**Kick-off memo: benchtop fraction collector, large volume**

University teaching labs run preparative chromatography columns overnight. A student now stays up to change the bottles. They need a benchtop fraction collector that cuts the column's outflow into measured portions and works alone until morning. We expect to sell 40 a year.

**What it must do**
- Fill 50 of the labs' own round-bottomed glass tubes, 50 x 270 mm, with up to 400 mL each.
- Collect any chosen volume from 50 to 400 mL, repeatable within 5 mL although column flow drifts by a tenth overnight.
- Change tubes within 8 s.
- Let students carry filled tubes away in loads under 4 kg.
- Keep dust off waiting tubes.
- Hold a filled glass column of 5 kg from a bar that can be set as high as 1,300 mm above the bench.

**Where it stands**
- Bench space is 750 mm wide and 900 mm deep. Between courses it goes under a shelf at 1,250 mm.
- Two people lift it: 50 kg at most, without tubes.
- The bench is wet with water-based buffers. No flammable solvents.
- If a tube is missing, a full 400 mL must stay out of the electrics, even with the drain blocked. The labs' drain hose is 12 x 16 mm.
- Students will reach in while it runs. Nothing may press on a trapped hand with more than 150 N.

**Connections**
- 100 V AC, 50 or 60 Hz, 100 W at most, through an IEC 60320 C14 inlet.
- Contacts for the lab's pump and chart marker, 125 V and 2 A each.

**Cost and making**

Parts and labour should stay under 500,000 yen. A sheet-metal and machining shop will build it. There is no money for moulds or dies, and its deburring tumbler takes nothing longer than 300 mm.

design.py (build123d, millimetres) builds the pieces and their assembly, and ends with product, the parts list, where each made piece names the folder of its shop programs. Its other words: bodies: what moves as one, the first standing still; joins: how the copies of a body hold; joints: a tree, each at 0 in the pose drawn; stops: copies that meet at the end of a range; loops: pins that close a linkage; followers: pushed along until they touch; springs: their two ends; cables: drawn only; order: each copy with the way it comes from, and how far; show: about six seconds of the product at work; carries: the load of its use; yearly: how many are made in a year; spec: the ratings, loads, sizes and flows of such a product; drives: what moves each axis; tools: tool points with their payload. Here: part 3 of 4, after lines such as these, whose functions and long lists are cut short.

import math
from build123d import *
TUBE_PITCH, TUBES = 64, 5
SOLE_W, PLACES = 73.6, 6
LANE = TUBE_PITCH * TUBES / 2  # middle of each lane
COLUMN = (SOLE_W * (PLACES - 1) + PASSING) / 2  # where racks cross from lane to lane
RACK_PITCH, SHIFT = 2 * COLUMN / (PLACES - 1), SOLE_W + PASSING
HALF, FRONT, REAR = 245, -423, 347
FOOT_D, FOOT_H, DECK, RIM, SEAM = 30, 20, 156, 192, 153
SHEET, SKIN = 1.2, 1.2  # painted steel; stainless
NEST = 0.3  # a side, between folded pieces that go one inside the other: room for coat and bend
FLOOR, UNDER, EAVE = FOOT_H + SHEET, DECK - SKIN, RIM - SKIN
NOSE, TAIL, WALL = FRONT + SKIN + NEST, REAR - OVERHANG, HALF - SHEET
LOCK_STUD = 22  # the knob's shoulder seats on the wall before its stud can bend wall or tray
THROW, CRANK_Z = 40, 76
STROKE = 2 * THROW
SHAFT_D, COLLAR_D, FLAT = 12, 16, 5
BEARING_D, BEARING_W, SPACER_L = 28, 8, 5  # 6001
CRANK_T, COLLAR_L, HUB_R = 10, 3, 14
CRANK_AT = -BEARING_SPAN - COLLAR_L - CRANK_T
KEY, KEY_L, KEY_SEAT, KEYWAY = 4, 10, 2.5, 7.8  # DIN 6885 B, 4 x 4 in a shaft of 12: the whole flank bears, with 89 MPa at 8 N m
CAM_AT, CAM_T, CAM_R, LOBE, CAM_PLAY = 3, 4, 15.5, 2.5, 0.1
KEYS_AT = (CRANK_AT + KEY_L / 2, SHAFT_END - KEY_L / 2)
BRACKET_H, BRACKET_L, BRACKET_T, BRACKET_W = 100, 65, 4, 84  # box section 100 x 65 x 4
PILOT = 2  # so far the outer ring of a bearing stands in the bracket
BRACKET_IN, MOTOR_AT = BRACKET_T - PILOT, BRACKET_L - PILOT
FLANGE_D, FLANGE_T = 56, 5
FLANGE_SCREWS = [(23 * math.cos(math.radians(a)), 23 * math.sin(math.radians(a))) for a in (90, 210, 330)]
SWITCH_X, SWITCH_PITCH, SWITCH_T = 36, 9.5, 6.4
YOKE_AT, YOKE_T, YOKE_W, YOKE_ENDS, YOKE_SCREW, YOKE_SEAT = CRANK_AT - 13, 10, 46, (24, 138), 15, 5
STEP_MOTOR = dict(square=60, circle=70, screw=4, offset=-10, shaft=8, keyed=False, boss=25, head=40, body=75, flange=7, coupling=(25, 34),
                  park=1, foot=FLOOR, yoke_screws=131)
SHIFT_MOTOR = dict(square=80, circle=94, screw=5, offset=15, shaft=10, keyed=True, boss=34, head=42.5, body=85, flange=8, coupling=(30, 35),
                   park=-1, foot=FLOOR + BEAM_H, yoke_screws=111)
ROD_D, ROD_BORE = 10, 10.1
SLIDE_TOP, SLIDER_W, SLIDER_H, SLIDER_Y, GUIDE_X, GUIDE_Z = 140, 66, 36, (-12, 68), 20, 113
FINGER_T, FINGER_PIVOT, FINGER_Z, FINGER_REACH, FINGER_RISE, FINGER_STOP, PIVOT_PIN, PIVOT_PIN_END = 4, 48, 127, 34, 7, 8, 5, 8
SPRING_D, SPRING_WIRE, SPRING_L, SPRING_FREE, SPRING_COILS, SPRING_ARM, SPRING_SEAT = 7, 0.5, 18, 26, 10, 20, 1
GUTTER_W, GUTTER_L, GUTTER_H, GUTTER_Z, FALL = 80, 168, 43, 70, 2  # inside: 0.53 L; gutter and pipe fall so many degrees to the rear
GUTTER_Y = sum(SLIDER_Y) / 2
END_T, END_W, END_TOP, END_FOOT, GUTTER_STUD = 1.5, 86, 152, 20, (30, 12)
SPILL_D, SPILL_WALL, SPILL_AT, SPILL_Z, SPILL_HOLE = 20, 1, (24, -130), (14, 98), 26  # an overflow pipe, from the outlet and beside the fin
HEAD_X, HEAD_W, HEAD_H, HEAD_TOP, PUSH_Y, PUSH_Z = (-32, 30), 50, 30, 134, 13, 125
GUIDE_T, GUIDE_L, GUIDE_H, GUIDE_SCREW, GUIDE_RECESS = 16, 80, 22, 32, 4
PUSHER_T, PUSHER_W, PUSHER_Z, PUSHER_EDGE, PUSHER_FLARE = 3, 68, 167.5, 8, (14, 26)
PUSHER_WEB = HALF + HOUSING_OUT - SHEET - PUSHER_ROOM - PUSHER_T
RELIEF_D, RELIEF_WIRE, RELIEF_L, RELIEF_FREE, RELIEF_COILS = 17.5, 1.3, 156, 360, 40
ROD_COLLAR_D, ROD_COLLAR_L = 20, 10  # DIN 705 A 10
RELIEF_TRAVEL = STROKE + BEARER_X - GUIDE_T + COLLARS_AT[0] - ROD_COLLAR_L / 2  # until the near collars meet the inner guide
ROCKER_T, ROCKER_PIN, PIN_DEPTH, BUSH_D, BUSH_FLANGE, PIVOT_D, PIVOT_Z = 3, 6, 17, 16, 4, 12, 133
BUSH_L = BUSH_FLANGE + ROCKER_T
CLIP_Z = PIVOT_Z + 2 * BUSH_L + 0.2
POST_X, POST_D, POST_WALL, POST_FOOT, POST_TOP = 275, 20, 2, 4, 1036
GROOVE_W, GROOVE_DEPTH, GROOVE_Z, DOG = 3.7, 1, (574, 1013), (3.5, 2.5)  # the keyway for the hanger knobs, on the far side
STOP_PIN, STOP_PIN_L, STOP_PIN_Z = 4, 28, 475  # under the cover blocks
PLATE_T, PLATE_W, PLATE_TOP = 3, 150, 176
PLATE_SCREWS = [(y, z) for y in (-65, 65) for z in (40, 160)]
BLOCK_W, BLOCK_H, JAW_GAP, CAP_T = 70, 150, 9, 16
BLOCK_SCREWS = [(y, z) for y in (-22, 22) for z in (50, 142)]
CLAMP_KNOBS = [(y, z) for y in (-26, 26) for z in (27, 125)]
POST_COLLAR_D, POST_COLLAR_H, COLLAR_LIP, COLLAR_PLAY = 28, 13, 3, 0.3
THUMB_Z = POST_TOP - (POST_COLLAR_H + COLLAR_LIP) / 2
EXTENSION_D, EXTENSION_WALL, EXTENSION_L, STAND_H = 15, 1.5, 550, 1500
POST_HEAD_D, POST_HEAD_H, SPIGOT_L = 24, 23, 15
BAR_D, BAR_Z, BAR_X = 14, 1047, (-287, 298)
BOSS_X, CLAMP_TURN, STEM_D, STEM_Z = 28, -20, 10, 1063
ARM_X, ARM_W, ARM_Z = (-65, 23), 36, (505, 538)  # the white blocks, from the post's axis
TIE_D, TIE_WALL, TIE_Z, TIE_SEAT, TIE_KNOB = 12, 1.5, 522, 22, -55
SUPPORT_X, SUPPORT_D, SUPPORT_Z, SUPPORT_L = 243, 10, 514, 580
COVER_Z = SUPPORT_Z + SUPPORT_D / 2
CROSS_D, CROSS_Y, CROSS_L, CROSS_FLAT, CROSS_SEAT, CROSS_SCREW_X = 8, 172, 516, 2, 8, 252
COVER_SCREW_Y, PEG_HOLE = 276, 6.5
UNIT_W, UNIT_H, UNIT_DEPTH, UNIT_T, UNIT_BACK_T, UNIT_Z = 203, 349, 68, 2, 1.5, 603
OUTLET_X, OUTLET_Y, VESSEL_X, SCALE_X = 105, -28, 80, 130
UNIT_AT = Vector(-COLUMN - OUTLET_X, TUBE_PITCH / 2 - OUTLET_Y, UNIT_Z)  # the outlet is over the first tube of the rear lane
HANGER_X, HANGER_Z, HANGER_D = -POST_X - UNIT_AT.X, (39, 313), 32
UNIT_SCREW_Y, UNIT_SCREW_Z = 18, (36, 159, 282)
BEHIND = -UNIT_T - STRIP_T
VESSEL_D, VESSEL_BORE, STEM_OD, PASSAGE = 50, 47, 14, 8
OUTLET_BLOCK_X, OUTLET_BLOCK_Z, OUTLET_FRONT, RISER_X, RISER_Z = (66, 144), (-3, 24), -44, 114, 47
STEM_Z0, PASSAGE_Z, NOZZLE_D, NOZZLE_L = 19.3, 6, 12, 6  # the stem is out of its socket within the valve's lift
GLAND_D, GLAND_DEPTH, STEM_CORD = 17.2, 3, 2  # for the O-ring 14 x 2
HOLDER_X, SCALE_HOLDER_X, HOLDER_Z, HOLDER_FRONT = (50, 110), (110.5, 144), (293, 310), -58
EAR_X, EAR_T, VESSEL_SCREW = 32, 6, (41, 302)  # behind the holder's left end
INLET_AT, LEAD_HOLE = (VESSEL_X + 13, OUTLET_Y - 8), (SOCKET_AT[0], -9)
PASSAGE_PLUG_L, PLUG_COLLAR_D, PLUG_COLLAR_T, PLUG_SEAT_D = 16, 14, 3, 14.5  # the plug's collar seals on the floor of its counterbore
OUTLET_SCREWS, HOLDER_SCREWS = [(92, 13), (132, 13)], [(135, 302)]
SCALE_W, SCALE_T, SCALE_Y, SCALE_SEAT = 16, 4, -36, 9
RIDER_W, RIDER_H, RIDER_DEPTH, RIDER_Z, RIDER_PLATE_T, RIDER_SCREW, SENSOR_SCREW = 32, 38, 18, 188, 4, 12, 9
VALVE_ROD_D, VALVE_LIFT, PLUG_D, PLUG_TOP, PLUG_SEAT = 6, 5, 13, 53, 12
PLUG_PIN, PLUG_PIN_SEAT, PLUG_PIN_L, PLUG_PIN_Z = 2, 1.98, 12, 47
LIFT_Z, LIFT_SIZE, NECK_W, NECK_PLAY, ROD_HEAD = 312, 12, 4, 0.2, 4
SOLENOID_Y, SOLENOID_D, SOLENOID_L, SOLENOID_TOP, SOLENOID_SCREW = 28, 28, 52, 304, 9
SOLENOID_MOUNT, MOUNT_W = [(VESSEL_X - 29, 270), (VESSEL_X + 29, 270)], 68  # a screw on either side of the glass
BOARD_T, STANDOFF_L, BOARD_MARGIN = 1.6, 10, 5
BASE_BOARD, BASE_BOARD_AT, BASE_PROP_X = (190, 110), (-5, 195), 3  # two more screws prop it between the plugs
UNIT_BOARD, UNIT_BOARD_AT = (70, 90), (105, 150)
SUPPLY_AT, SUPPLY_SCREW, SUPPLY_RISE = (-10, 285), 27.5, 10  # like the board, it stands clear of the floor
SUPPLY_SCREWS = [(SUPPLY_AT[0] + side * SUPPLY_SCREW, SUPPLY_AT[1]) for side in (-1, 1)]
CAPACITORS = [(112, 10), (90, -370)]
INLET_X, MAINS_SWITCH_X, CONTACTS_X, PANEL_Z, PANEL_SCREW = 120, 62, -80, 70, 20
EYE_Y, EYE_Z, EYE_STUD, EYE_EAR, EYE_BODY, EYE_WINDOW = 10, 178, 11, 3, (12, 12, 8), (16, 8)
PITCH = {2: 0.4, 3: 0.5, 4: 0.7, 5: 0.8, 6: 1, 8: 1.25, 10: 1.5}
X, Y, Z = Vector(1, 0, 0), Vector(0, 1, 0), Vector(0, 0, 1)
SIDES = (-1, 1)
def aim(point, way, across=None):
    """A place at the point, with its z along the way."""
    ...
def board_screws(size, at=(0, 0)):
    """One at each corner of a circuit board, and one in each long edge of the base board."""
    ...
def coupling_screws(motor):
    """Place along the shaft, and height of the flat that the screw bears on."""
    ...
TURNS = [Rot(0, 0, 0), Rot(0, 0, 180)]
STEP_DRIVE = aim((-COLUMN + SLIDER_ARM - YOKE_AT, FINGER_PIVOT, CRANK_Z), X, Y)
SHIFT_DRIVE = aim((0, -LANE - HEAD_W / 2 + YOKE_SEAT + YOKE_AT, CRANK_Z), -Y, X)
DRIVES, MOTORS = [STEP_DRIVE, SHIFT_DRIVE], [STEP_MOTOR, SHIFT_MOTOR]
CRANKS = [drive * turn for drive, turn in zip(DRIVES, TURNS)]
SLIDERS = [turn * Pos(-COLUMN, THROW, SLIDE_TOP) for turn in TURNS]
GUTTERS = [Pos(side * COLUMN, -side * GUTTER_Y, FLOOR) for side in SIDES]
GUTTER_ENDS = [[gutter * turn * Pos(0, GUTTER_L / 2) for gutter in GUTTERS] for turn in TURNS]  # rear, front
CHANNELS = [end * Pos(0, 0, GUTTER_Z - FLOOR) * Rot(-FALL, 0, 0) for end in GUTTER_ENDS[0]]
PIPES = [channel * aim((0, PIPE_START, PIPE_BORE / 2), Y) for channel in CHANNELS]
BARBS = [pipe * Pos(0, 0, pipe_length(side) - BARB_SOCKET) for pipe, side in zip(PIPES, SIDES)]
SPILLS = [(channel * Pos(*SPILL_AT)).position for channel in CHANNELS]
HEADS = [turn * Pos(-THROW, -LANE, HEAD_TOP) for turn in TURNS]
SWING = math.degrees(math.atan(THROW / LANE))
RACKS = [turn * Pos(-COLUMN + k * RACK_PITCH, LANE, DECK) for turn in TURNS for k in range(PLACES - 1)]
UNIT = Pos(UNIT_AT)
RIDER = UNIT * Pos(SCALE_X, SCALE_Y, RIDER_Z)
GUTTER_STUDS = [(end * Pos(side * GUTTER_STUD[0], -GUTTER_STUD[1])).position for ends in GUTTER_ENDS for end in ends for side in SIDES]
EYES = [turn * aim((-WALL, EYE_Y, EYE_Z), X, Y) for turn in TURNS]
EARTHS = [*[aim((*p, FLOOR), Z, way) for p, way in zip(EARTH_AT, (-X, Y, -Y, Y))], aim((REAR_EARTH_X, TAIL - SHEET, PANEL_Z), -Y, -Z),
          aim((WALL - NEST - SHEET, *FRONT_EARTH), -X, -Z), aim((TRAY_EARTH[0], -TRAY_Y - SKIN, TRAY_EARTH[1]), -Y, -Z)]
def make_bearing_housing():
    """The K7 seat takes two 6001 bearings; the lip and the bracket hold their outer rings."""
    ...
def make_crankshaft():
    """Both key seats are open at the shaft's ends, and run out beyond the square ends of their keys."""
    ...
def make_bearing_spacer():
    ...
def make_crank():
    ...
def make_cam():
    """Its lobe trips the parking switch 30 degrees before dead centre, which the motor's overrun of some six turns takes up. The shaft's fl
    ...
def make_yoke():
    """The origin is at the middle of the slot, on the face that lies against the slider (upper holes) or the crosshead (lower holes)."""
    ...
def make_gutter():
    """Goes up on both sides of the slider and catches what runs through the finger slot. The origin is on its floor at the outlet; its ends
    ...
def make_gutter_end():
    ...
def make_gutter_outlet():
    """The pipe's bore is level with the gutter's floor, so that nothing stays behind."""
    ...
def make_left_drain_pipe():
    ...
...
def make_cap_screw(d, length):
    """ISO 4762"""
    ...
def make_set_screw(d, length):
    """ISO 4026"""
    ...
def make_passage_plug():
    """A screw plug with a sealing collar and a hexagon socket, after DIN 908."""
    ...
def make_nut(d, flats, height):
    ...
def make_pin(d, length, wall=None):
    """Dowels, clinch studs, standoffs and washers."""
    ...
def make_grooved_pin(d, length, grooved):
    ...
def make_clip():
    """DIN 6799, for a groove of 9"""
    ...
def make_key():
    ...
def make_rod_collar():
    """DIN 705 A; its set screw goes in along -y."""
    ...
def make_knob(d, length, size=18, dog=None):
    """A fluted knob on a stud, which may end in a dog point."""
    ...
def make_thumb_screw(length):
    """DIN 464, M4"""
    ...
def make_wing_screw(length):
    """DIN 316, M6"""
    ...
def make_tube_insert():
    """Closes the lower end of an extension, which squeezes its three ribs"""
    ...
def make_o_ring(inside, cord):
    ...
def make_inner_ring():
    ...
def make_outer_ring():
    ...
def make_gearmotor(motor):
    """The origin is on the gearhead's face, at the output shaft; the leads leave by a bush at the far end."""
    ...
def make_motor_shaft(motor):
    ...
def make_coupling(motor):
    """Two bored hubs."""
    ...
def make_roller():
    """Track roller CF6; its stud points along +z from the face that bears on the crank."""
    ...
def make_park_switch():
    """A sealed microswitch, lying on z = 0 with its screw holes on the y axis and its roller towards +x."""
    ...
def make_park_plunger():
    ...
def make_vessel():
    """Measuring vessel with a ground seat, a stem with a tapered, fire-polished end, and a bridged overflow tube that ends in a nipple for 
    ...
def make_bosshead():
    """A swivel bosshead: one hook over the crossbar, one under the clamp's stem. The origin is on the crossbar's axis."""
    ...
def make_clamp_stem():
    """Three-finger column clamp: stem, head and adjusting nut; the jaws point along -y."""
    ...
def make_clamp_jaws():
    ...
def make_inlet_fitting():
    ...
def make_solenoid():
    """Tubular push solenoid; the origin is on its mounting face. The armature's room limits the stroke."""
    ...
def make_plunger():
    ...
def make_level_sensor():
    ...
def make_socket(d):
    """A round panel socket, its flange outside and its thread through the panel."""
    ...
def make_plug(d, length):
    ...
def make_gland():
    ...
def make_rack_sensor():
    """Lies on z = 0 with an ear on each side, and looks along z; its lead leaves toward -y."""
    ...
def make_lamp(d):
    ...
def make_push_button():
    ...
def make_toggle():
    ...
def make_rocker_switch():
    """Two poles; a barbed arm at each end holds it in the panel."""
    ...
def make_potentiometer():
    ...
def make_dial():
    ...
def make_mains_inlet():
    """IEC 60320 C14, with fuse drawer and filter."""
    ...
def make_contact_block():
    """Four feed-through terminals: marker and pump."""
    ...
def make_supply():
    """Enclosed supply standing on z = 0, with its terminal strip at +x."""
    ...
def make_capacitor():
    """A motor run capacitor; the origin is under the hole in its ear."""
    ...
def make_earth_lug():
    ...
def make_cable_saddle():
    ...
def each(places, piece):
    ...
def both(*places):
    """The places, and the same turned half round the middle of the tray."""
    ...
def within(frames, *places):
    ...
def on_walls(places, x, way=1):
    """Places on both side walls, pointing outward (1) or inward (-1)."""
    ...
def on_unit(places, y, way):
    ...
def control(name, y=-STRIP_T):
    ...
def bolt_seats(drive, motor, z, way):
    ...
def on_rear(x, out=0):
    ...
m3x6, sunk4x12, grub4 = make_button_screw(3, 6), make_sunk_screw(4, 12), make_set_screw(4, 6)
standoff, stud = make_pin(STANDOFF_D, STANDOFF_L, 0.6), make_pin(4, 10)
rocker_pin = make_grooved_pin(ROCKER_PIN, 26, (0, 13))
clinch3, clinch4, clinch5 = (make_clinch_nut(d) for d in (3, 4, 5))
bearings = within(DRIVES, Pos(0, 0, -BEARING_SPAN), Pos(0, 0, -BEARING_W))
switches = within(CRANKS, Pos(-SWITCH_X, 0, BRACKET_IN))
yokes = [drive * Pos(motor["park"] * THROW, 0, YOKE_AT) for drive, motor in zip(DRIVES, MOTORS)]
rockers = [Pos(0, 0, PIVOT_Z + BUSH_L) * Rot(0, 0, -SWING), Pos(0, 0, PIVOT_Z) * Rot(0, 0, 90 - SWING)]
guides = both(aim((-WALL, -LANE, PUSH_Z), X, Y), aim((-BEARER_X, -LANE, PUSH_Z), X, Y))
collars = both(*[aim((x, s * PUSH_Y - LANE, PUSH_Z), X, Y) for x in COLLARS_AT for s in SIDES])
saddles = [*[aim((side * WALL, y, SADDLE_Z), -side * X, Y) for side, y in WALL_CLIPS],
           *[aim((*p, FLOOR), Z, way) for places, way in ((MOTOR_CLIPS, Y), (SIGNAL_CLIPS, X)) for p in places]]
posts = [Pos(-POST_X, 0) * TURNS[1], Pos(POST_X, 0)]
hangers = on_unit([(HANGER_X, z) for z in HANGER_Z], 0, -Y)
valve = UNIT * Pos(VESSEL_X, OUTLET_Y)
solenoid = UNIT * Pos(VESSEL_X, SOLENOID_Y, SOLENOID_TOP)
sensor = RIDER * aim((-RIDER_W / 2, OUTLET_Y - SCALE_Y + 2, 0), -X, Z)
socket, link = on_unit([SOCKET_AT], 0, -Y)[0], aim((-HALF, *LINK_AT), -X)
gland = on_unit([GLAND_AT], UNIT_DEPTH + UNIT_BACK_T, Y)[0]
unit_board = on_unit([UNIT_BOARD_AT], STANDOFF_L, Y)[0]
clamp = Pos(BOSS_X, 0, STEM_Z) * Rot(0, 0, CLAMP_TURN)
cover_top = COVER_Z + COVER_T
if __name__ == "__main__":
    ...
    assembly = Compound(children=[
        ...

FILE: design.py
        STEP_DRIVE * Pos(0, 0, MOTOR_AT) * make_gearmotor(STEP_MOTOR),  # Step motor-1
        CRANKS[0] * Pos(0, 0, MOTOR_AT) * make_motor_shaft(STEP_MOTOR),  # Step motor shaft-1
        SHIFT_DRIVE * Pos(0, 0, MOTOR_AT) * make_gearmotor(SHIFT_MOTOR),  # Shift motor-1
        CRANKS[1] * Pos(0, 0, MOTOR_AT) * make_motor_shaft(SHIFT_MOTOR),  # Shift motor shaft-1
        *each(bolt_seats(STEP_DRIVE, STEP_MOTOR, -BRACKET_T, -Z), clinch4),  # Step motor nut
        *each(bolt_seats(SHIFT_DRIVE, SHIFT_MOTOR, -BRACKET_T, -Z), clinch5),  # Shift motor nut
        *each(bolt_seats(STEP_DRIVE, STEP_MOTOR, STEP_MOTOR["head"] + STEP_MOTOR["flange"], Z), make_cap_screw(4, 55)),  # Step motor screw
        *each(bolt_seats(SHIFT_DRIVE, SHIFT_MOTOR, SHIFT_MOTOR["head"] + SHIFT_MOTOR["flange"], Z), make_cap_screw(5, 60)),  # Shift motor screw
        CRANKS[0] * make_coupling(STEP_MOTOR),  # Jaw coupling-1
        CRANKS[1] * make_coupling(SHIFT_MOTOR),  # Shift coupling-1
        *each([crank * aim((flat + 8, 0, z), X) for crank, motor in zip(CRANKS, MOTORS) for z, flat in coupling_screws(motor)], make_set_screw(4, 8)),  # Coupling screw
        *each(DRIVES, make_bearing_housing()),  # Bearing housing
        *each(within(DRIVES, *[aim((*p, -PILOT - FLANGE_T), -Z) for p in FLANGE_SCREWS]), make_cap_screw(4, 12)),  # Flange screw
        *each(within(DRIVES, *[Pos(*p, BRACKET_IN) for p in FLANGE_SCREWS]), clinch4),  # Flange nut
        *each(bearings, make_outer_ring()),  # Outer ring
        *each(bearings, make_inner_ring()),  # Inner ring
        *each(within(CRANKS, Pos(0, 0, -BEARING_W - SPACER_L)), make_bearing_spacer()),  # Bearing spacer
        *each(CRANKS, make_crankshaft()),  # Crankshaft
        *each(within(CRANKS, *[aim((KEY_SEAT - SHAFT_D / 2, 0, z), -X, Z) for z in KEYS_AT]), make_key()),  # Key
        *each(within(CRANKS, Pos(0, 0, CRANK_AT) * TURNS[1]), make_crank()),  # Crank
        *each(within(CRANKS, aim((KEY_SEAT - SHAFT_D / 2 - KEY - 6, 0, CRANK_AT + CRANK_T / 2), -X)), grub4),  # Crank screw
        *each(within(CRANKS, Pos(THROW, 0, CRANK_AT)), make_roller()),  # Roller
        *each(within(CRANKS, Pos(THROW, 0, CRANK_AT + CRANK_T)), make_nut(6, 10, 5.2)),  # Roller nut
        *each(CRANKS, make_cam()),  # Cam
        *each(switches, make_park_switch()),  # Park switch
        *each(switches, make_park_plunger()),  # Park plunger
        *each(within(switches, *[Pos(0, s * SWITCH_PITCH / 2, SWITCH_T) for s in SIDES]), make_cap_screw(2, 10)),  # Switch screw
        *each(yokes, make_yoke()),  # Yoke
        *each([yoke * Pos(s * YOKE_SCREW, motor["yoke_screws"] - CRANK_Z, YOKE_T - 4) for yoke, motor in zip(yokes, MOTORS) for s in SIDES], make_cap_screw(4, 20)),  # Yoke screw

        *each(CHANNELS, make_gutter()),  # Gutter
        *each(GUTTER_ENDS[0], make_gutter_outlet()),  # Gutter outlet
        *each(GUTTER_ENDS[1], make_gutter_end()),  # Gutter end
        *each([aim(p + Z * END_T, -Z) for p in GUTTER_STUDS], stud),  # Gutter stud
        *each([aim(p - Z * SHEET, -Z) for p in GUTTER_STUDS], make_nut(4, 7, 3.2)),  # Gutter nut
        PIPES[0] * make_left_drain_pipe(),  # Left drain pipe-1
        PIPES[1] * make_right_drain_pipe(),  # Right drain pipe-1
        *each(BARBS, make_hose_barb()),  # Hose barb
        *each([Pos(p.X, p.Y, SPILL_Z[0]) for p in SPILLS], make_overflow_pipe()),  # Overflow pipe
        *each(within(GUTTERS, *[aim((s * GUIDE_X, -GUTTER_L / 2, GUIDE_Z - FLOOR), Y) for s in SIDES]), make_guide_rod()),  # Guide rod
        *each(within(GUTTERS, *[aim((s * GUIDE_X, e * (GUTTER_L / 2 + END_T), GUIDE_Z - FLOOR), e * Y) for e in SIDES for s in SIDES]), make_button_screw(5, 10)),  # Guide rod screw
        *each(SLIDERS, make_slider()),  # Slider

        *each(within(SLIDERS, Pos(0, FINGER_PIVOT, FINGER_Z - SLIDE_TOP)), make_finger()),  # Finger
        *each(within(SLIDERS, aim((PIVOT_PIN_END, FINGER_PIVOT, FINGER_Z - SLIDE_TOP), -X)), make_grooved_pin(PIVOT_PIN, 45, (22.5, 45))),  # Finger pin
        *each(within(SLIDERS, Pos(0, FINGER_PIVOT - SPRING_ARM, FINGER_Z + SPRING_SEAT - SPRING_L - SLIDE_TOP)), make_finger_spring()),  # Finger spring
        *each(within(SLIDERS, Pos(COLUMN - LANE, 0, -PIN_DEPTH)), rocker_pin),  # Slider pin

        *each(guides, make_rod_guide()),  # Rod guide
        *each(within(guides, *[aim((s * GUIDE_SCREW, 0, -SHEET), -Z) for s in SIDES]), make_button_screw(4, 12)),  # Guide screw
        *each(both(*[aim((-PUSHER_WEB, s * PUSH_Y - LANE, PUSH_Z), X) for s in SIDES]), make_push_rod()),  # Push rod
        *each(HEADS, make_crosshead()),  # Crosshead
        *each(both(*[aim((HEAD_X[1] - THROW, s * PUSH_Y - LANE, PUSH_Z), X) for s in SIDES]), make_relief_spring()),  # Relief spring
        *each(collars, make_rod_collar()),  # Rod collar
        *each(within(collars, aim((0, ROD_D / 2 + 6, 0), Y)), make_set_screw(5, 6)),  # Rod collar screw
        *each(within(HEADS, Pos(0, 0, -PIN_DEPTH)), rocker_pin),  # Crosshead pin
        *each(both(Pos(-PUSHER_WEB, -LANE, PUSH_Z)), make_pusher()),  # Pusher
        *each(both(*[aim((-PUSHER_WEB - PUSHER_T, s * PUSH_Y - LANE, PUSH_Z), -X) for s in SIDES]), sunk4x12),  # Pusher screw
        Pos(0, 0, FLOOR) * make_pivot_post(),  # Pivot post-1
        aim((0, 0, FOOT_H), -Z) * make_button_screw(8, 16),  # Pivot screw-1
        *each(rockers, make_rocker_bush()),  # Rocker bush
        *each(within(rockers, Pos(0, 0, BUSH_FLANGE)), make_rocker()),  # Rocker
        Pos(0, 0, CLIP_Z) * make_clip(),  # Pivot clip-1

        *each([Pos(*p, FOOT_H) for p in board_screws(BASE_BOARD, BASE_BOARD_AT)], standoff),  # Base standoff
        Pos(*BASE_BOARD_AT, FOOT_H + STANDOFF_L) * make_base_board(),  # Base board-1
        *each([Pos(*p, FOOT_H + STANDOFF_L + BOARD_T) for p in board_screws(BASE_BOARD, BASE_BOARD_AT)], m3x6),  # Base board screw
        Pos(*SUPPLY_AT, FLOOR + SUPPLY_RISE) * make_supply(),  # Power supply-1
        *each([Pos(*p, FLOOR) for p in SUPPLY_SCREWS], make_pin(10, SUPPLY_RISE, 3.4)),  # Supply spacer
        *each([aim((*p, FOOT_H), -Z) for p in SUPPLY_SCREWS], make_button_screw(3, 16)),  # Supply screw
        Pos(*CAPACITORS[0], FLOOR) * make_capacitor(),  # Step capacitor-1
        Pos(*CAPACITORS[1], FLOOR) * make_capacitor(),  # Shift capacitor-1
        *each([Pos(*p, FLOOR + 3) for p in CAPACITORS], m3x6),  # Capacitor screw
        *each([aim((*p, FOOT_H), -Z) for p in CAPACITORS], clinch3),  # Capacitor nut
        *each(within(EARTHS, Pos(0, 0, -SHEET)), stud),  # Earth stud
        *each(EARTHS, make_earth_lug()),  # Earth lug
        *each(within(EARTHS, Pos(0, 0, 0.8)), make_pin(8, 0.5, 1.85)),  # Earth washer
        *each(within(EARTHS, Pos(0, 0, 1.3)), make_nut(4, 7, 3.2)),  # Earth nut
        on_rear(INLET_X) * make_mains_inlet(),  # Mains inlet-1
        on_rear(MAINS_SWITCH_X) * make_rocker_switch(),  # Mains switch-1
        on_rear(CONTACTS_X) * make_contact_block(),  # Contact terminals-1
        *each([on_rear(x + s * PANEL_SCREW, 3) for x in (INLET_X, CONTACTS_X) for s in SIDES], m3x6),  # Rear screw
        *each([on_rear(x + s * PANEL_SCREW, -SHEET) * Rot(180, 0, 0) for x in (INLET_X, CONTACTS_X) for s in SIDES], clinch3),  # Inlet nut
        link * make_socket(12),  # Link socket-1
        link * aim((0, 0, -SHEET), -Z) * make_nut(12, 15, 3),  # Link nut-1
        link * Pos(0, 0, 3) * make_plug(12, 36),  # Link plug-1
        *each(EYES, make_rack_sensor()),  # Rack sensor
        *each(within(EYES, *[Pos(s * EYE_STUD, 0, -SHEET) for s in SIDES]), make_pin(3, 10)),  # Sensor stud
        *each(within(EYES, *[Pos(s * EYE_STUD, 0, EYE_EAR) for s in SIDES]), make_nut(3, 5.5, 2.4)),  # Sensor nut
        *each(saddles, make_cable_saddle()),  # Cable saddle
        *each(within(saddles, aim((0, 0, -SHEET), -Z)), m3x6),  # Saddle screw

        *each(within(posts, Pos(HALF - POST_X, 0)), make_post_plate()),  # Post plate
        *each(on_walls(PLATE_SCREWS, HALF + PLATE_T), m3x6),  # Plate screw
        *each(on_walls(PLATE_SCREWS, WALL, -1), clinch3),  # Plate nut
        *each(within(posts, TURNS[1]), make_post_block()),  # Post block
        *each([aim((s * WALL, y, z), -s * X) for s in SIDES for y, z in BLOCK_SCREWS], make_button_screw(6, 16)),  # Block screw
        *each(posts, make_post_cap()),  # Post cap
        *each(on_walls(CLAMP_KNOBS, POST_X + JAW_GAP / 2 + CAP_T), make_knob(6, 40, 25)),  # Clamp knob
        *each([Pos(s * POST_X, 0, POST_FOOT) for s in SIDES], make_post()),  # Post
        *each([aim((s * POST_X, -STOP_PIN_L / 2, STOP_PIN_Z), Y) for s in SIDES], make_pin(STOP_PIN, STOP_PIN_L)),  # Stop pin
        *each([Pos(s * POST_X, 0, THUMB_Z) for s in SIDES], make_post_collar()),  # Post collar
        *each([aim((s * POST_X, -EXTENSION_D / 2 - 16, THUMB_Z), -Y) for s in SIDES], make_thumb_screw(16)),  # Collar screw
        *each([Pos(s * POST_X, 0, POST_TOP - EXTENSION_L) for s in SIDES], make_extension()),  # Extension
        *each([Pos(s * POST_X, 0, POST_TOP - EXTENSION_L) for s in SIDES], make_tube_insert()),  # Tube insert
        *each([Pos(s * POST_X, 0, POST_TOP) for s in SIDES], make_post_head()),  # Post head
        *each([Pos(s * POST_X, 0, BAR_Z + BAR_D / 2 + 5) for s in SIDES], make_set_screw(5, 5)),  # Head screw
        aim((BAR_X[0], 0, BAR_Z), X) * make_crossbar(),  # Crossbar-1
        aim((BAR_X[1], 0, BAR_Z), X) * make_knob(5, 10, 20),  # Crossbar knob-1
        Pos(BOSS_X, 0, BAR_Z) * make_bosshead(),  # Bosshead-1
        *each([aim((BOSS_X, 0, BAR_Z - BAR_D / 2 - 40), -Z, X), clamp * Pos(0, 0, STEM_D / 2 + 40) * Rot(0, 0, 90)], make_wing_screw(40)),  # Wing screw
        clamp * make_clamp_stem(),  # Clamp stem-1
        clamp * make_clamp_jaws(),  # Clamp jaws-1

        *each(within(posts, Pos(0, 0, ARM_Z[0])), make_cover_block()),  # Cover block
        *each(within(posts, aim((POST_D / 2 + 16, 0, sum(ARM_Z) / 2), X)), make_knob(5, 16)),  # Block knob
        *each(within(posts, Pos(TIE_KNOB, 0, TIE_Z + TIE_D / 2 + 12)), make_knob(5, 12)),  # Tie knob
        *each([Pos(s * SUPPORT_X, 0, COVER_Z + 20) for s in SIDES], make_knob(5, 20)),  # Support knob
        aim((0.5 - POST_X - ARM_X[0] - TIE_SEAT, 0, TIE_Z), X) * make_tie_rod(),  # Tie rod-1
        *each([aim((s * SUPPORT_X, -SUPPORT_L / 2, SUPPORT_Z), Y, Z) for s in SIDES], make_support_rod()),  # Support rod
        Pos(0, 0, COVER_Z) * TURNS[1] * make_front_cover(),  # Front cover-1
        Pos(0, 0, COVER_Z) * make_rear_cover(),  # Rear cover-1
        *each([aim((-CROSS_L / 2, s * CROSS_Y, cover_top + CROSS_D / 2), X, Z) for s in SIDES], make_cross_rod()),  # Cross rod
        *each([Pos(i * CROSS_SCREW_X, j * CROSS_Y, cover_top + CROSS_D / 2 + CROSS_FLAT) for j in SIDES for i in SIDES], make_button_screw(3, 12)),  # Cross rod screw
        *each([aim((i * CROSS_SCREW_X, j * CROSS_Y, COVER_Z), -Z, Y) for j in SIDES for i in SIDES], make_nut(3, 5.5, 2.4)),  # Cross rod nut
        *each([Pos(i * SUPPORT_X, j * COVER_SCREW_Y, COVER_Z) for i in SIDES for j in SIDES], make_cap_screw(3, 8)),  # Cover screw

        UNIT * make_unit_front(),  # Unit front-1
        UNIT * make_unit_back(),  # Unit back-1
        *each([UNIT * aim((x, UNIT_SCREW_Y, z), way) for x, way in ((-UNIT_BACK_T - NEST, -X), (UNIT_W + UNIT_BACK_T + NEST, X)) for z in UNIT_SCREW_Z], m3x6),  # Unit screw
        *each([UNIT * aim((x, UNIT_SCREW_Y, z), way) for x, way in ((UNIT_T, X), (UNIT_W - UNIT_T, -X)) for z in UNIT_SCREW_Z], clinch3),  # Unit nut
        UNIT * make_control_strip(),  # Control strip-1
        *each(hangers, make_hanger()),  # Hanger
        *each(on_unit([(HANGER_X, z) for z in HANGER_Z], UNIT_T, Y), make_button_screw(6, 16)),  # Hanger screw
        *each(within(hangers, aim((GROOVE_DEPTH - POST_D / 2 - 16, 0, UNIT_AT.Y), -X)), make_knob(5, 16, dog=DOG)),  # Hanger knob
        UNIT * make_outlet_block(),  # Outlet block-1
        UNIT * aim((OUTLET_BLOCK_X[1] - PLUG_COLLAR_T, OUTLET_Y, PASSAGE_Z), X) * make_passage_plug(),  # Passage plug-1
        valve * Pos(0, 0, OUTLET_BLOCK_Z[1] - GLAND_DEPTH + STEM_CORD / 2) * make_o_ring(STEM_OD, STEM_CORD),  # O-ring-1
        valve * make_vessel(),  # Vessel-1
        UNIT * make_vessel_holder(),  # Vessel holder-1
        on_unit([VESSEL_SCREW], -EAR_T, -Y)[0] * make_thumb_screw(12),  # Vessel screw-1
        on_unit([VESSEL_SCREW], UNIT_T, Y)[0] * clinch4,  # Vessel nut-1
        UNIT * make_scale_holder(),  # Scale holder-1
        UNIT * Pos(*INLET_AT, HOLDER_Z[1]) * make_inlet_fitting(),  # Inlet fitting-1
        *each(on_unit(OUTLET_SCREWS + HOLDER_SCREWS, UNIT_T, Y), make_button_screw(4, 16)),  # Holder screw
        UNIT * Pos(SCALE_X, SCALE_Y) * make_scale(),  # Scale-1
        RIDER * make_rider(),  # Rider-1
        RIDER * make_rider_plate(),  # Rider plate-1
        *each([RIDER * aim((s * RIDER_SCREW, -RIDER_PLATE_T, 0), -Y) for s in SIDES], make_button_screw(3, 10)),  # Rider screw
        RIDER * aim((0, -8, 0), -Y) * make_thumb_screw(8),  # Volume screw-1
        sensor * make_level_sensor(),  # Level sensor-1
        *each([sensor * Pos(s * SENSOR_SCREW, 0, 6) for s in SIDES], make_button_screw(3, 12)),  # Sensor screw
        socket * make_socket(8),  # Sensor socket-1
        socket * aim((0, 0, -UNIT_T), -Z) * make_nut(8, 11, 2.5),  # Socket nut-1
        socket * Pos(0, 0, 3) * make_plug(8, 18),  # Sensor plug-1
        valve * make_valve_plug(),  # Valve plug-1
        valve * Pos(0, 0, PLUG_TOP - PLUG_SEAT) * make_valve_rod(),  # Valve rod-1
        valve * aim((-PLUG_PIN_L / 2, 0, PLUG_PIN_Z), X) * make_pin(PLUG_PIN, PLUG_PIN_L),  # Plug pin-1
        valve * Pos(0, 0, LIFT_Z) * make_lift_arm(),  # Lift arm-1
        UNIT * Pos(VESSEL_X, SOLENOID_Y, LIFT_Z + LIFT_SIZE) * make_button_screw(4, 20),  # Arm screw-1
        UNIT * make_solenoid_bracket(),  # Solenoid bracket-1
        *each(on_unit(SOLENOID_MOUNT, 0, -Y), m3x6),  # Mount screw
        *each(on_unit(SOLENOID_MOUNT, 2 * UNIT_T, Y), clinch3),  # Mount nut
        solenoid * make_solenoid(),  # Solenoid-1
        solenoid * make_plunger(),  # Solenoid plunger-1
        *each([solenoid * Pos(s * SOLENOID_SCREW, 0, UNIT_T) for s in SIDES], m3x6),  # Solenoid screw
        *each(on_unit(board_screws(UNIT_BOARD, UNIT_BOARD_AT), 0, Y), standoff),  # Unit standoff
        unit_board * make_unit_board(),  # Unit board-1
        *each([unit_board * Pos(*p, BOARD_T) for p in board_screws(UNIT_BOARD)], m3x6),  # Unit board screw
        control("power", UNIT_T + 1) * make_lamp(5),  # Power lamp-1
        control("valve", UNIT_T + 1) * make_lamp(3),  # Valve lamp-1
        control("step") * make_push_button(),  # Step button-1
        control("run") * make_toggle(),  # Run switch-1
        control("time") * make_potentiometer(),  # Time potentiometer-1
        *each([control("step"), control("time")], make_nut(7, 10, 2)),  # Bush nut
        control("run") * make_nut(6, 8, 1.6),  # Toggle nut-1
        control("time") * Rot(0, 0, -70) * make_dial(),  # Time knob-1
        gland * make_gland(),  # Gland-1
        gland * aim((0, 0, -UNIT_BACK_T), -Z) * make_nut(12, 15, 3),  # Gland nut-1
    ])


# ================================================================ product
def names(piece, *numbers):
    return [f"{piece}-{n}" for n in numbers]


def all_of(piece, count):
    return names(piece, *range(1, count + 1))


def share(piece, k, count=1):
    """The copies of a piece that belong to sub-assembly k (from 0), which has so many."""
    return names(piece, *range(k * count + 1, (k + 1) * count + 1))


def made(material, finish, *pieces):
    return {p: {"folder": p.lower().replace(" ", "_"), "material": material, "finish": finish} for p in pieces}


def standard(size, *pieces):
    return {p: {"bought": size, "finish": "stainless steel"} for p in pieces}


def hardened(size, *pieces):
    """Clinch nuts and studs of the hardened kind that is sold for stainless sheet."""
    return {p: {"bought": size, "finish": "stainless steel", "material": "stainless steel 420"} for p in pieces}


def bought(name, finish, material, grams, *threads):
    return {"bought": name, "finish": finish, "material": material, "grams": grams, "threads": list(threads)}


def thread(male, d, start, end, pitch=None):
    return {"male": male, "d": d, "pitch": pitch or PITCH[d], "from": list(start), "to": list(end)}


def stud_of(d, length, pitch=None):
    return thread(True, d, (0, 0, 0), (0, 0, -length), pitch)


def knob(d, length, size=18, dog=0):
    return bought(f"fluted knob {size} with stud M{d}x{length}" + " and dog point" * bool(dog), "black plastic", "stainless steel 304", round(3 + d * length / 24), stud_of(d, length - dog))


def coupling_threads(motor):
    return [thread(False, 4, (motor["coupling"][0] / 2, 0, z), (SHAFT_D / 2, 0, z)) for z, flat in coupling_screws(motor)]


def put(copies, way, travel):
    return {"put": [copies] if isinstance(copies, str) else copies, "from": list(way), "travel": travel}


def lead(copies, *moves):
    return {"put": [copies] if isinstance(copies, str) else copies, "path": [list(m) for m in moves]}


def first(copy):
    return {"put": [copy]}


def left_and_right(piece, count, travel, inside=False):
    """Copies that go in across the side walls, the left ones first."""
    return [put(share(piece, k, count), X * (-side if inside else side), travel) for k, side in enumerate(SIDES)]


PAINT, STEEL, WHITE = "#e4e5e2 paint", "stainless steel", "#f4f2f4 plastic"
STEP_GEARMOTOR = "reversible induction motor 100 V 6 W, 60 mm frame, geared 75:1"
SHIFT_GEARMOTOR = "reversible induction motor 100 V 25 W, 80 mm frame, geared 75:1"
SOLENOID = "push solenoid actuator 24 V 6 W, 5 mm stroke, spring return"
MICROSWITCH = "sealed roller lever microswitch 24 V 0.1 A"
CLAMP = "three-finger column clamp with vinyl-dipped jaws"

PIECES = {
    **made("steel DC01", PAINT, "Chassis", "Cross member", "Drive beam", "Bearer", "Front panel", "Rear panel"),
    **made("stainless steel 304", STEEL, "Tray", "Front ledge", "Rear ledge", "Side housing", "Housing floor", "Rack seat", "Rack top", "Rack pillar", "Gutter", "Gutter end",
           "Gutter outlet", "Drip rim", "Left drain pipe", "Right drain pipe", "Hose barb", "Guide rod", "Push rod", "Finger", "Finger spring", "Pusher", "Post",
           "Extension", "Post head", "Crossbar", "Tie rod", "Support rod", "Cross rod", "Rider plate", "Splash skirt", "Overflow pipe"),
    **made("stainless steel 304", "#85858c steel", "Scale"),
    **made("stainless steel 303", STEEL, "Crankshaft", "Bearing spacer", "Pivot post", "Post collar"),
    **made("stainless steel 316", STEEL, "Valve rod"),
    **made("mild steel S235", "zinc steel", "Crank"),
    **made("spring steel", "blackened steel", "Relief spring"),
    **made("aluminium 6063-T6", "aluminium", "Step bracket", "Shift bracket"),
    **made("structural steel S355", "zinc steel", "Rocker"),
    **made("aluminium 6061-T6", "anodised aluminium", "Bearing housing", "Yoke", "Post plate", "Post block", "Post cap", "Hanger", "Rider", "Lift arm"),
    **made("aluminium 5052-H32", "#eceaee paint", "Unit front", "Unit back"),
    **made("aluminium 5052-H32", "#6f929b paint", "Control strip"),
    **made("aluminium 5052-H32", "aluminium", "Solenoid bracket"),
    **made("acetal (POM)", WHITE, "Rack sole", "Divider", "Slider", "Crosshead", "Rod guide", "Cam", "Cover block", "Scale holder"),
    **made("PTFE", WHITE, "Outlet block", "Vessel holder", "Valve plug"),
    **made("phosphor bronze", "bronze", "Rocker bush"),
    **made("acrylic", "clear", "Front cover", "Rear cover"),
    **made("FR4", "green", "Base board", "Unit board"),
    **standard("ISO7380 M3x6", "Panel screw", "Sill screw", "Tray screw", "Housing screw", "Base board screw", "Capacitor screw", "Rear screw",
               "Saddle screw", "Plate screw", "Unit screw", "Mount screw", "Solenoid screw", "Unit board screw"),
    **standard("ISO7380 M3x8", "Ledge screw"),
    **standard("ISO7380 M3x10", "Rider screw"),
    **standard("ISO7380 M3x12", "Sensor screw", "Cross rod screw"),
    **standard("ISO7380 M3x16", "Supply screw"),
    **standard("ISO7380 M4x12", "Guide screw"),
    **standard("ISO7380 M4x16", "Holder screw"),
    **standard("ISO7380 M4x20", "Arm screw"),
    **standard("ISO7380 M5x10", "Guide rod screw", "Bracket screw"),
    **standard("ISO7380 M6x16", "Block screw", "Hanger screw"),
    **standard("ISO7380 M8x16", "Pivot screw"),
    **standard("ISO4762 M2x10", "Switch screw"),
    **standard("ISO4762 M3x8", "Cover screw"),
    **standard("ISO4762 M4x12", "Flange screw"),
    **standard("ISO4762 M4x20", "Yoke screw"),
    **standard("ISO4762 M4x55", "Step motor screw"),
    **standard("ISO4762 M5x60", "Shift motor screw"),
    **standard("ISO10642 M3x10", "Sole screw"),
    **standard("ISO10642 M4x12", "Divider screw", "Pusher screw"),
    **standard("ISO4026 M4x6", "Crank screw"),
    **standard("ISO4026 M4x8", "Coupling screw"),
    **standard("ISO4026 M5x5", "Head screw"),
    **standard("ISO4026 M5x6", "Rod collar screw"),
    **standard("ISO4032 M3", "Cross rod nut", "Sensor nut"),
    **standard("ISO4032 M4", "Gutter nut", "Earth nut"),
    **standard("ISO4032 M6", "Roller nut"),
    **standard("ISO2338 2x12", "Plug pin"),
    **standard("ISO2338 4x28", "Stop pin"),
    **standard("DIN6799 9", "Pivot clip"),
    **standard("CLINCH M3", "Front nut", "Rear nut", "Sill nut", "Tray nut", "Capacitor nut", "Inlet nut", "Plate nut", "Unit nut", "Mount nut"),
    **standard("CLINCH M4", "Flange nut", "Step motor nut", "Vessel nut"),
    **standard("CLINCH M5", "Lock nut", "Bracket nut", "Shift motor nut"),
    **standard("CLINCH M6", "Foot nut"),
    **standard("STUD M3x10", "Sensor stud"),
    **hardened("CLINCH M3", "Housing nut"),
    **hardened("CLINCH M4", "Divider nut"),
    **hardened("STUD M4x10", "Gutter stud", "Earth stud"),
    **standard("STANDOFF M3x10", "Base standoff", "Unit standoff"),
    **standard("BEARING 6001", "Inner ring", "Outer ring"),
    "O-ring": {"bought": "ORING 14x2", "material": "rubber FKM"},
    "Divider seal": {"bought": "ORING 6x1.5", "material": "rubber FKM"},
    "Finger pin": bought("grooved pin ISO 8741 5x45", STEEL, "stainless steel 304", 7),
    **dict.fromkeys(("Slider pin", "Crosshead pin"), bought("grooved pin ISO 8745 6x26", STEEL, "stainless steel 304", 6)),
    "Rod collar": bought("shaft collar DIN 705 A 10", STEEL, "stainless steel 303", 18, thread(False, 5, (0, ROD_COLLAR_D / 2, 0), (0, ROD_D / 2, 0))),
    "Gland": {"bought": "GLAND M12"},
    "Mains switch": bought("two-pole snap-in rocker switch 250 V 6 A", "black plastic", "PA6 V0", 6),
    "Run switch": bought("toggle switch 30 V 3 A, bush M6", "chrome", "brass C360", 5, thread(True, 6, (0, 0, BEHIND), (0, 0, 5), 0.75)),
    "Step button": bought("push button switch 30 V 1 A, bush M7", "black plastic", "PA6", 3, thread(True, 7, (0, 0, BEHIND), (0, 0, 3), 0.75)),
    "Toggle nut": bought("panel nut M6x0.75", "chrome", "brass C360", 0.4, thread(False, 6, (0, 0, 0), (0, 0, 1.6), 0.75)),
    "Power lamp": {"bought": "LED 5", "finish": "white plastic"},
    "Valve lamp": {"bought": "LED 3", "finish": "#5d7f78 plastic"},
    "Tube": bought("borosilicate test tube 50 x 270", "clear", "glass", 135),
    "Vessel": bought("borosilicate measuring vessel 400 mL with ground seat and bridged overflow", "clear", "glass", 190),
    "Foot": bought("rubber foot 30 x 20 with stud M6x8", "#d4d6d4 rubber", "rubber NBR", 20, thread(True, 6, (0, 0, FOOT_H), (0, 0, FOOT_H + 8))),
    "Tube insert": bought("soft ribbed insert for tube 15 x 1.5", "black rubber", "TPE", 2),
    "Tray knob": knob(5, LOCK_STUD),
    "Clamp knob": knob(6, 40, 25),
    "Block knob": knob(5, 16),
    "Hanger knob": knob(5, 16, dog=DOG[1]),
    "Tie knob": knob(5, 12),
    "Support knob": knob(5, 20),
    "Crossbar knob": knob(5, 10, 20),
    "Collar screw": bought("knurled thumb screw DIN 464 M4x16", STEEL, "stainless steel 304", 8, stud_of(4, 16)),
    "Vessel screw": bought("knurled thumb screw DIN 464 M4x12", STEEL, "stainless steel 304", 7, stud_of(4, 12)),
    "Volume screw": bought("knurled thumb screw DIN 464 M4x8", STEEL, "stainless steel 304", 7, stud_of(4, 8)),
    "Wing screw": bought("wing screw DIN 316 M6x40", "chrome", "stainless steel 304", 17, stud_of(6, 40)),
    "Bosshead": bought("swivel bosshead for rods to 18", "chrome", "zinc", 95, thread(False, 6, (0, 0, -15), (0, 0, -25)), thread(False, 6, (0, 0, 33), (0, 0, 43))),
    "Clamp stem": bought(CLAMP, "chrome", "stainless steel 304", 110),
    "Clamp jaws": bought(CLAMP, "#33205e plastic", "zinc", 70),
    "Key": bought("parallel key DIN 6885 B 4x4x10", "steel", "steel C45", 1),
    "Roller": bought("track roller CF6, 16 x 11, stud M6", "steel", "bearing steel 100Cr6", 19, thread(True, 6, (0, 0, 8), (0, 0, 16))),
    "Step motor": bought(STEP_GEARMOTOR, "#7d8287 paint", "aluminium A380", 1080),
    "Step motor shaft": bought(STEP_GEARMOTOR, "steel", "steel C45", 20),
    "Shift motor": bought(SHIFT_GEARMOTOR, "#7d8287 paint", "aluminium A380", 2110),
    "Shift motor shaft": bought(SHIFT_GEARMOTOR, "steel", "steel C45", 40),
    "Jaw coupling": bought("jaw coupling size 12, 25 x 34, 9 N m, bores 12 (keyed) and 8", "aluminium", "aluminium 6061-T6", 32, *coupling_threads(STEP_MOTOR)),
    "Shift coupling": bought("jaw coupling size 14, 30 x 35, 12.5 N m, keyed bores 12 and 10", "aluminium", "aluminium 6061-T6", 45, *coupling_threads(SHIFT_MOTOR)),
    "Park switch": bought(MICROSWITCH, "black plastic", "PBT-GF30", 2),
    "Park plunger": bought(MICROSWITCH, WHITE, "acetal (POM)", 0.3),
    "Solenoid": bought(SOLENOID, "zinc steel", "mild steel S235", 160, *[thread(False, 3, (s * SOLENOID_SCREW, 0, 0), (s * SOLENOID_SCREW, 0, -6)) for s in SIDES]),
    "Solenoid plunger": bought(SOLENOID, "steel", "mild steel S235", 28, thread(False, 4, (0, 0, LIFT_Z - SOLENOID_TOP), (0, 0, LIFT_Z - SOLENOID_TOP - 10))),
    "Passage plug": bought(f"PTFE screw plug M10x{PASSAGE_PLUG_L} with sealing collar", WHITE, "PTFE", 3, stud_of(10, PASSAGE_PLUG_L)),
    "Inlet fitting": bought("PTFE tube fitting M6, bore 3", WHITE, "PTFE", 2, stud_of(6, 12)),
    "Level sensor": bought("reflective infrared level photo sensor 5 V 20 mA, with hood and daylight filter", "#3c4048 plastic", "PC", 6),
    "Sensor socket": bought("panel socket M8, 4 poles", "chrome", "brass C360", 6, stud_of(8, 12, 1), thread(True, 8, (0, 0, 2), (0, 0, 9), 1)),
    "Socket nut": bought("panel nut M8x1", "chrome", "brass C360", 1, thread(False, 8, (0, 0, 0), (0, 0, 2.5), 1)),
    "Sensor plug": bought("keyed cable plug M8, 4 poles", "black plastic", "PA6", 4, thread(False, 8, (0, 0, 0), (0, 0, 6), 1)),
    "Link socket": bought("panel socket M12, 8 poles", "chrome", "brass C360", 18, stud_of(12, 12, 1), thread(True, 12, (0, 0, 2), (0, 0, 9), 1)),
    "Link nut": bought("panel nut M12x1", "chrome", "brass C360", 2, thread(False, 12, (0, 0, 0), (0, 0, 3), 1)),
    "Link plug": bought("keyed cable plug M12, 8 poles, shielded", "black plastic", "PA6", 16, thread(False, 12, (0, 0, 0), (0, 0, 6), 1)),
    "Gland nut": bought("gland lock nut M12x1.5", "grey plastic", "PA6", 1, thread(False, 12, (0, 0, 0), (0, 0, 3), 1.5)),
    "Rack sensor": bought("convergent-beam photo sensor, 2 to 25 mm, IP67, NPN, 24 V 15 mA, with lead", "black plastic", "PBT-GF30", 12),
    "Time potentiometer": bought("potentiometer 10k, 16 mm, bush M7", "zinc steel", "steel DC01", 7, thread(True, 7, (0, 0, BEHIND), (0, 0, 3), 0.75)),
    "Bush nut": bought("panel nut M7x0.75", "chrome", "brass C360", 1, thread(False, 7, (0, 0, 0), (0, 0, 2), 0.75)),
    "Time knob": bought("push-on pointer knob 18 for a knurled 6 mm spindle", "black plastic", "ABS", 3),
    "Mains inlet": bought("mains inlet IEC 60320 C14 with filter and fuse 5 A", "black plastic", "PA6-GF30 V0", 55),
    "Contact terminals": bought("touch-safe feed-through terminal block, 4 poles, 250 V", "#2f7d4f plastic", "PA6 V0", 14),
    "Power supply": bought("enclosed power supply 100 V to 24 V 25 W", "aluminium", "aluminium 5052-H32", 140,
                           *[thread(False, 3, (s * SUPPLY_SCREW, 0, 0), (s * SUPPLY_SCREW, 0, 6)) for s in SIDES]),
    "Step capacitor": bought("motor run capacitor 4.5 uF 250 V", "black plastic", "PBT-GF30 V0", 25),
    "Shift capacitor": bought("motor run capacitor 10 uF 250 V", "black plastic", "PBT-GF30 V0", 35),
    "Earth washer": bought("toothed lock washer DIN 6797 A 4.3", STEEL, "stainless steel 304", 0.14),
    "Supply spacer": bought("plain spacer 10 x 3.2 x 10", "aluminium", "aluminium 6061-T6", 2),
    "Earth lug": bought("crimp ring terminal M4", "tin", "copper", 1),
    "Cable saddle": bought("cable saddle with M3 insert", WHITE, "PA6", 2, thread(False, 3, (0, 0, 0), (0, 0, 5))),
}


def rack(k):
    return [c for piece, n in (("Rack sole", 1), ("Rack seat", 1), ("Rack top", 1), ("Rack pillar", 4), ("Sole screw", 4), ("Tube", TUBES)) for c in share(piece, k, n)]


def crank_body(k, *own):
    parts = ("Crankshaft", "Bearing spacer", "Crank", "Crank screw", "Roller", "Roller nut", "Cam")
    return [*own, *[c for p in parts for c in share(p, k)], *[c for p in ("Key", "Inner ring", "Coupling screw") for c in share(p, k, 2)]]


def slider_body(k):
    return [c for p in ("Slider", "Finger pin", "Finger spring", "Slider pin") for c in share(p, k)]


def pusher_body(k):
    return [c for p, n in (("Push rod", 2), ("Rod collar", 4), ("Rod collar screw", 4), ("Relief spring", 2), ("Pusher", 1), ("Pusher screw", 2)) for c in share(p, k, n)]


RIDER_PARTS = ["Rider-1", "Rider plate-1", *all_of("Rider screw", 2), "Volume screw-1", "Level sensor-1", *all_of("Sensor screw", 2)]
UNIT_PARTS = [
    *[f"{p}-1" for p in ("Unit front", "Unit back", "Control strip", "Outlet block", "Passage plug", "O-ring", "Vessel", "Vessel holder", "Vessel screw", "Vessel nut",
                         "Inlet fitting", "Scale", "Scale holder", "Sensor socket", "Socket nut", "Sensor plug", "Solenoid bracket", "Solenoid", "Unit board",
                         "Power lamp", "Valve lamp", "Step button", "Run switch", "Time potentiometer", "Toggle nut", "Time knob", "Gland", "Gland nut")],
    *[c for p, n in (("Unit screw", 6), ("Unit nut", 6), ("Mount nut", 2), ("Hanger", 2), ("Hanger screw", 2), ("Hanger knob", 2), ("Holder screw", 3), ("Mount screw", 2), ("Solenoid screw", 2),
                     ("Unit standoff", 4), ("Unit board screw", 4), ("Bush nut", 2)) for c in all_of(p, n)],
]

# The racks that wait in each lane, from the one that crosses next.
LANES = [{start + k: f"{lane} lane {k}" for k in range(1, PLACES - 1)} for start, lane in ((0, "rear"), (PLACES - 1, "front"))]

BODIES = {
    "frame": ["Chassis-1"],
    "step crank": crank_body(0, "Step motor shaft-1", "Jaw coupling-1"),
    "shift crank": crank_body(1, "Shift motor shaft-1", "Shift coupling-1"),
    "step switch": ["Park plunger-1"],
    "shift switch": ["Park plunger-2"],
    "left slider": [*slider_body(0), "Yoke-1", *share("Yoke screw", 0, 2)],
    "right slider": slider_body(1),
    "left finger": ["Finger-1"],
    "right finger": ["Finger-2"],
    "step rocker": ["Rocker-1", "Rocker bush-1"],
    "shift rocker": ["Rocker-2", "Rocker bush-2"],
    "front crosshead": ["Crosshead-1", "Crosshead pin-1", "Yoke-2", *share("Yoke screw", 1, 2)],
    "rear crosshead": ["Crosshead-2", "Crosshead pin-2"],
    "front pusher": pusher_body(0),
    "rear pusher": pusher_body(1),
    "left rack": rack(0),
    "right rack": rack(5),
    **{name: rack(k) for lane in LANES for k, name in lane.items()},
    "volume unit": UNIT_PARTS,
    "valve": ["Solenoid plunger-1", "Lift arm-1", "Arm screw-1", "Valve rod-1", "Valve plug-1", "Plug pin-1"],
    "rider": RIDER_PARTS,
    "covers": ["Tie rod-1", "Front cover-1", "Rear cover-1", *all_of("Cross rod screw", 4), *all_of("Cross rod nut", 4), *all_of("Cover screw", 4),
               *[c for p in ("Cover block", "Block knob", "Tie knob", "Support knob", "Support rod", "Cross rod") for c in all_of(p, 2)]],
    "top bar": [*all_of("Extension", 2), *all_of("Tube insert", 2), *all_of("Post head", 2), *all_of("Head screw", 2), "Crossbar-1", "Crossbar knob-1", "Bosshead-1", *all_of("Wing screw", 2),
                "Clamp stem-1", "Clamp jaws-1"],
}


def spot(frame, *point):
    return list((frame * Pos(*point)).position)


def joint(name, kind, on, moves, at, axis, span=None, **more):
    return {"name": name, "type": kind, "on": on, "moves": moves, "at": list(at), "axis": list(axis), **({"range": list(span)} if span else {}), **more}


UNIT_DOWN = ARM_Z[1] - UNIT_Z - OUTLET_BLOCK_Z[0]
UNIT_UP = POST_TOP - POST_COLLAR_H - UNIT_Z - HANGER_Z[1] - HANGER_D / 2
RIDER_DOWN, RIDER_UP = RISER_Z + RIDER_H / 2 - RIDER_Z, HOLDER_Z[0] - RIDER_H / 2 - RIDER_Z
COVERS_DOWN = STOP_PIN_Z + STOP_PIN / 2 - ARM_Z[0]  # the cover blocks stay 11 above the tubes
CROSSED = {"left rack": 2 * LANE, "right rack": 2 * LANE}
# The racks stand evenly spaced, and close up as they are pushed.
SHIFTED = {name: SHIFT - (len(lane) - j) * (RACK_PITCH - SOLE_W) for lane in LANES for j, name in enumerate(lane.values(), 1)}

JOINTS = [
    joint("tube step", "hinge", "frame", "step crank", STEP_DRIVE.position, X),
    joint("lane shift", "hinge", "frame", "shift crank", SHIFT_DRIVE.position, Y),
    joint("step switch", "slide", "frame", "step switch", spot(CRANKS[0], 6 - SWITCH_X, 0, BRACKET_IN + SWITCH_T / 2), Y, (0, LOBE)),
    joint("shift switch", "slide", "frame", "shift switch", spot(CRANKS[1], 6 - SWITCH_X, 0, BRACKET_IN + SWITCH_T / 2), -X, (0, LOBE)),
    joint("left slider", "slide", "frame", "left slider", spot(SLIDERS[0], 0, GUTTER_Y, GUIDE_Z - SLIDE_TOP), -Y, (0, STROKE)),
    joint("right slider", "slide", "frame", "right slider", spot(SLIDERS[1], 0, GUTTER_Y, GUIDE_Z - SLIDE_TOP), Y, (0, STROKE)),
    joint("left finger", "hinge", "left slider", "left finger", spot(SLIDERS[0], 0, FINGER_PIVOT, FINGER_Z - SLIDE_TOP), X, (0, 13)),
    joint("right finger", "hinge", "right slider", "right finger", spot(SLIDERS[1], 0, FINGER_PIVOT, FINGER_Z - SLIDE_TOP), -X, (0, 13)),
    joint("step rocker", "hinge", "frame", "step rocker", (0, 0, PIVOT_Z + 1.5 * BUSH_L), Z, (0, 2 * SWING)),
    joint("shift rocker", "hinge", "frame", "shift rocker", (0, 0, PIVOT_Z + 0.5 * BUSH_L), Z, (0, 2 * SWING)),
    joint("front crosshead", "slide", "frame", "front crosshead", (-THROW, -LANE, PUSH_Z), X, (0, STROKE)),
    joint("rear crosshead", "slide", "frame", "rear crosshead", (THROW, LANE, PUSH_Z), -X, (0, STROKE)),
    # If a lane is held up, its pusher stays behind against the relief springs, the crank finishes its turn, and that lane's rack sensor stops the run
    joint("front relief", "slide", "front crosshead", "front pusher", (-THROW, -LANE, PUSH_Z), -X, (0, RELIEF_TRAVEL), after={"lane shift": 180, **CROSSED, **SHIFTED}),
    joint("rear relief", "slide", "rear crosshead", "rear pusher", (THROW, LANE, PUSH_Z), X, (0, RELIEF_TRAVEL), after={"lane shift": 180, **CROSSED, **SHIFTED}),
    *[joint(name, "slide", "frame", name, RACKS[k].position, way, (0, SHIFTED[name]), after={**CROSSED, **{lane[j]: SHIFTED[lane[j]] for j in lane if j < k}}, lifts_off=True)
      for lane, way in zip(LANES, (-X, X)) for k, name in lane.items()],
    joint("left rack", "slide", "front lane 4", "left rack", (-COLUMN, LANE, DECK), -Y, (0, 2 * LANE), lifts_off=True),
    joint("right rack", "slide", "rear lane 4", "right rack", (COLUMN, -LANE, DECK), Y, (0, 2 * LANE), lifts_off=True),
    joint("cover height", "slide", "frame", "covers", (-POST_X, 0, sum(ARM_Z) / 2), Z, (COVERS_DOWN, -UNIT_DOWN), holds_by=["Block knob-1", "Post-1"]),
    joint("unit height", "slide", "frame", "volume unit", (-POST_X, 0, UNIT_Z + sum(HANGER_Z) / 2), Z, (UNIT_DOWN, UNIT_UP), holds_by=["Hanger knob-1", "Post-1"]),
    joint("discharge", "slide", "volume unit", "valve", spot(UNIT, VESSEL_X, SOLENOID_Y, SOLENOID_TOP - 20), Z, (0, VALVE_LIFT)),
    joint("volume", "slide", "volume unit", "rider", spot(RIDER, 0, SCALE_T / 2, 0), Z, (RIDER_DOWN, RIDER_UP), holds_by=["Volume screw-1", "Scale-1"]),
    joint("stand height", "slide", "frame", "top bar", (-POST_X, 0, POST_TOP - 60), Z, (0, STAND_H - POST_TOP - POST_HEAD_H), holds_by=["Collar screw-1", "Extension-1"], comes_out=True),
]

STOPS = [
    {"joint": "cover height", "at": COVERS_DOWN, "between": ["Cover block-1", "Stop pin-1"]},
    {"joint": "cover height", "at": -UNIT_DOWN, "between": ["Cover block-1", "Outlet block-1"]},
    {"joint": "unit height", "at": UNIT_DOWN, "between": ["Outlet block-1", "Cover block-1"]},
    {"joint": "unit height", "at": UNIT_UP, "between": ["Hanger-2", "Post collar-1"]},
    {"joint": "volume", "at": RIDER_DOWN, "between": ["Rider-1", "Outlet block-1"]},
    {"joint": "volume", "at": RIDER_UP, "between": ["Rider-1", "Scale holder-1"]},
    {"joint": "discharge", "at": 0, "between": ["Valve plug-1", "Vessel-1"]},
    {"joint": "discharge", "at": VALVE_LIFT, "between": ["Solenoid plunger-1", "Solenoid-1"]},
    {"joint": "stand height", "at": 0, "between": ["Post head-1", "Post collar-1"]},
    {"joint": "front relief", "at": 0, "between": ["Crosshead-1", "Rod collar-1"]},
    {"joint": "rear relief", "at": 0, "between": ["Crosshead-2", "Rod collar-5"]},
    {"joint": "front relief", "at": RELIEF_TRAVEL, "between": ["Rod collar-1", "Rod guide-2"]},
    {"joint": "rear relief", "at": RELIEF_TRAVEL, "between": ["Rod collar-5", "Rod guide-4"]},
    {"joint": "left finger", "at": 0, "between": ["Finger-1", "Slider-1"]},
    {"joint": "right finger", "at": 0, "between": ["Finger-2", "Slider-2"]},
]


def pin_in_slot(pin, slot, at, axis, along):
    return {"between": [slot, pin], "type": "slot", "at": list(at), "axis": list(axis), "along": list(Vector(along).normalized())}


UPPER, LOWER = (PIVOT_Z + k * BUSH_L - ROCKER_T / 2 for k in (2, 1))
LOOPS = [
    pin_in_slot("step crank", "left slider", spot(CRANKS[0], THROW, 0, YOKE_AT + YOKE_T / 2), X, Z),
    pin_in_slot("left slider", "step rocker", (-LANE, THROW, UPPER), Z, (-LANE, THROW, 0)),
    pin_in_slot("right slider", "step rocker", (LANE, -THROW, UPPER), Z, (LANE, -THROW, 0)),
    pin_in_slot("shift crank", "front crosshead", spot(CRANKS[1], THROW, 0, YOKE_AT + YOKE_T / 2), Y, Z),
    pin_in_slot("front crosshead", "shift rocker", (-THROW, -LANE, LOWER), Z, (-THROW, -LANE, 0)),
    pin_in_slot("rear crosshead", "shift rocker", (THROW, LANE, LOWER), Z, (THROW, LANE, 0)),
]

FOLLOWERS = [
    {"joint": "left finger", "between": ["Finger-1", "Rack sole-1"], "toward": -1},
    {"joint": "right finger", "between": ["Finger-2", "Rack sole-6"], "toward": -1},
    {"joint": "step switch", "between": ["Park plunger-1", "Cam-1"], "toward": 1},
    {"joint": "shift switch", "between": ["Park plunger-2", "Cam-2"], "toward": 1},
]

SPRINGS = [
    *[{"copy": f"Finger spring-{k + 1}",
       "from": [f"{side} slider", spot(SLIDERS[k], 0, FINGER_PIVOT - SPRING_ARM, FINGER_Z + SPRING_SEAT - SPRING_L - SLIDE_TOP)],
       "to": [f"{side} finger", spot(SLIDERS[k], 0, FINGER_PIVOT - SPRING_ARM, FINGER_Z + SPRING_SEAT - SLIDE_TOP)]}
      for k, side in enumerate(("left", "right"))],
    *[{"copy": copy,
       "from": [f"{lane} crosshead", spot(HEADS[k], HEAD_X[1], s * PUSH_Y, PUSH_Z - HEAD_TOP)],
       "to": [f"{lane} pusher", spot(HEADS[k], HEAD_X[1] + RELIEF_L, s * PUSH_Y, PUSH_Z - HEAD_TOP)]}
      for k, lane in enumerate(("front", "rear")) for copy, s in zip(share("Relief spring", k, 2), SIDES)],
]


def joined(kind, piece, count, to):
    """Each copy of a piece, joined to one copy of another, or shared evenly among its copies."""
    return [[c, to[k * len(to) // count], kind] for k, c in enumerate(all_of(piece, count))]


RACK_COUNT = len(RACKS)
CLINCHED = [
    *[(piece, n, ["Chassis-1"]) for piece, n in (("Foot nut", 4), ("Lock nut", 2), ("Base standoff", 6), ("Tray nut", 4), ("Plate nut", 8), ("Capacitor nut", 2), ("Sensor stud", 4))],
    ("Earth stud", 7, ["Chassis-1"] * 4 + ["Rear panel-1", "Front panel-1", "Front ledge-1"]),
    ("Front nut", 8, ["Front panel-1"]), ("Rear nut", 6, ["Rear panel-1"]), ("Sill nut", 4, ["Front panel-1", "Rear panel-1"]), ("Inlet nut", 4, ["Rear panel-1"]),
    ("Divider nut", 2, ["Tray-1"]), ("Housing nut", 8, all_of("Side housing", 2)),
    ("Bracket nut", 8, ["Chassis-1", "Drive beam-1"]), ("Gutter stud", 8, all_of("Gutter outlet", 2) + all_of("Gutter end", 2)),
    ("Flange nut", 6, ["Step bracket-1", "Shift bracket-1"]), ("Step motor nut", 4, ["Step bracket-1"]), ("Shift motor nut", 4, ["Shift bracket-1"]),
    ("Unit standoff", 4, ["Unit front-1"]), ("Unit nut", 6, ["Unit front-1"]), ("Vessel nut", 1, ["Unit front-1"]), ("Mount nut", 2, ["Solenoid bracket-1"]),
]
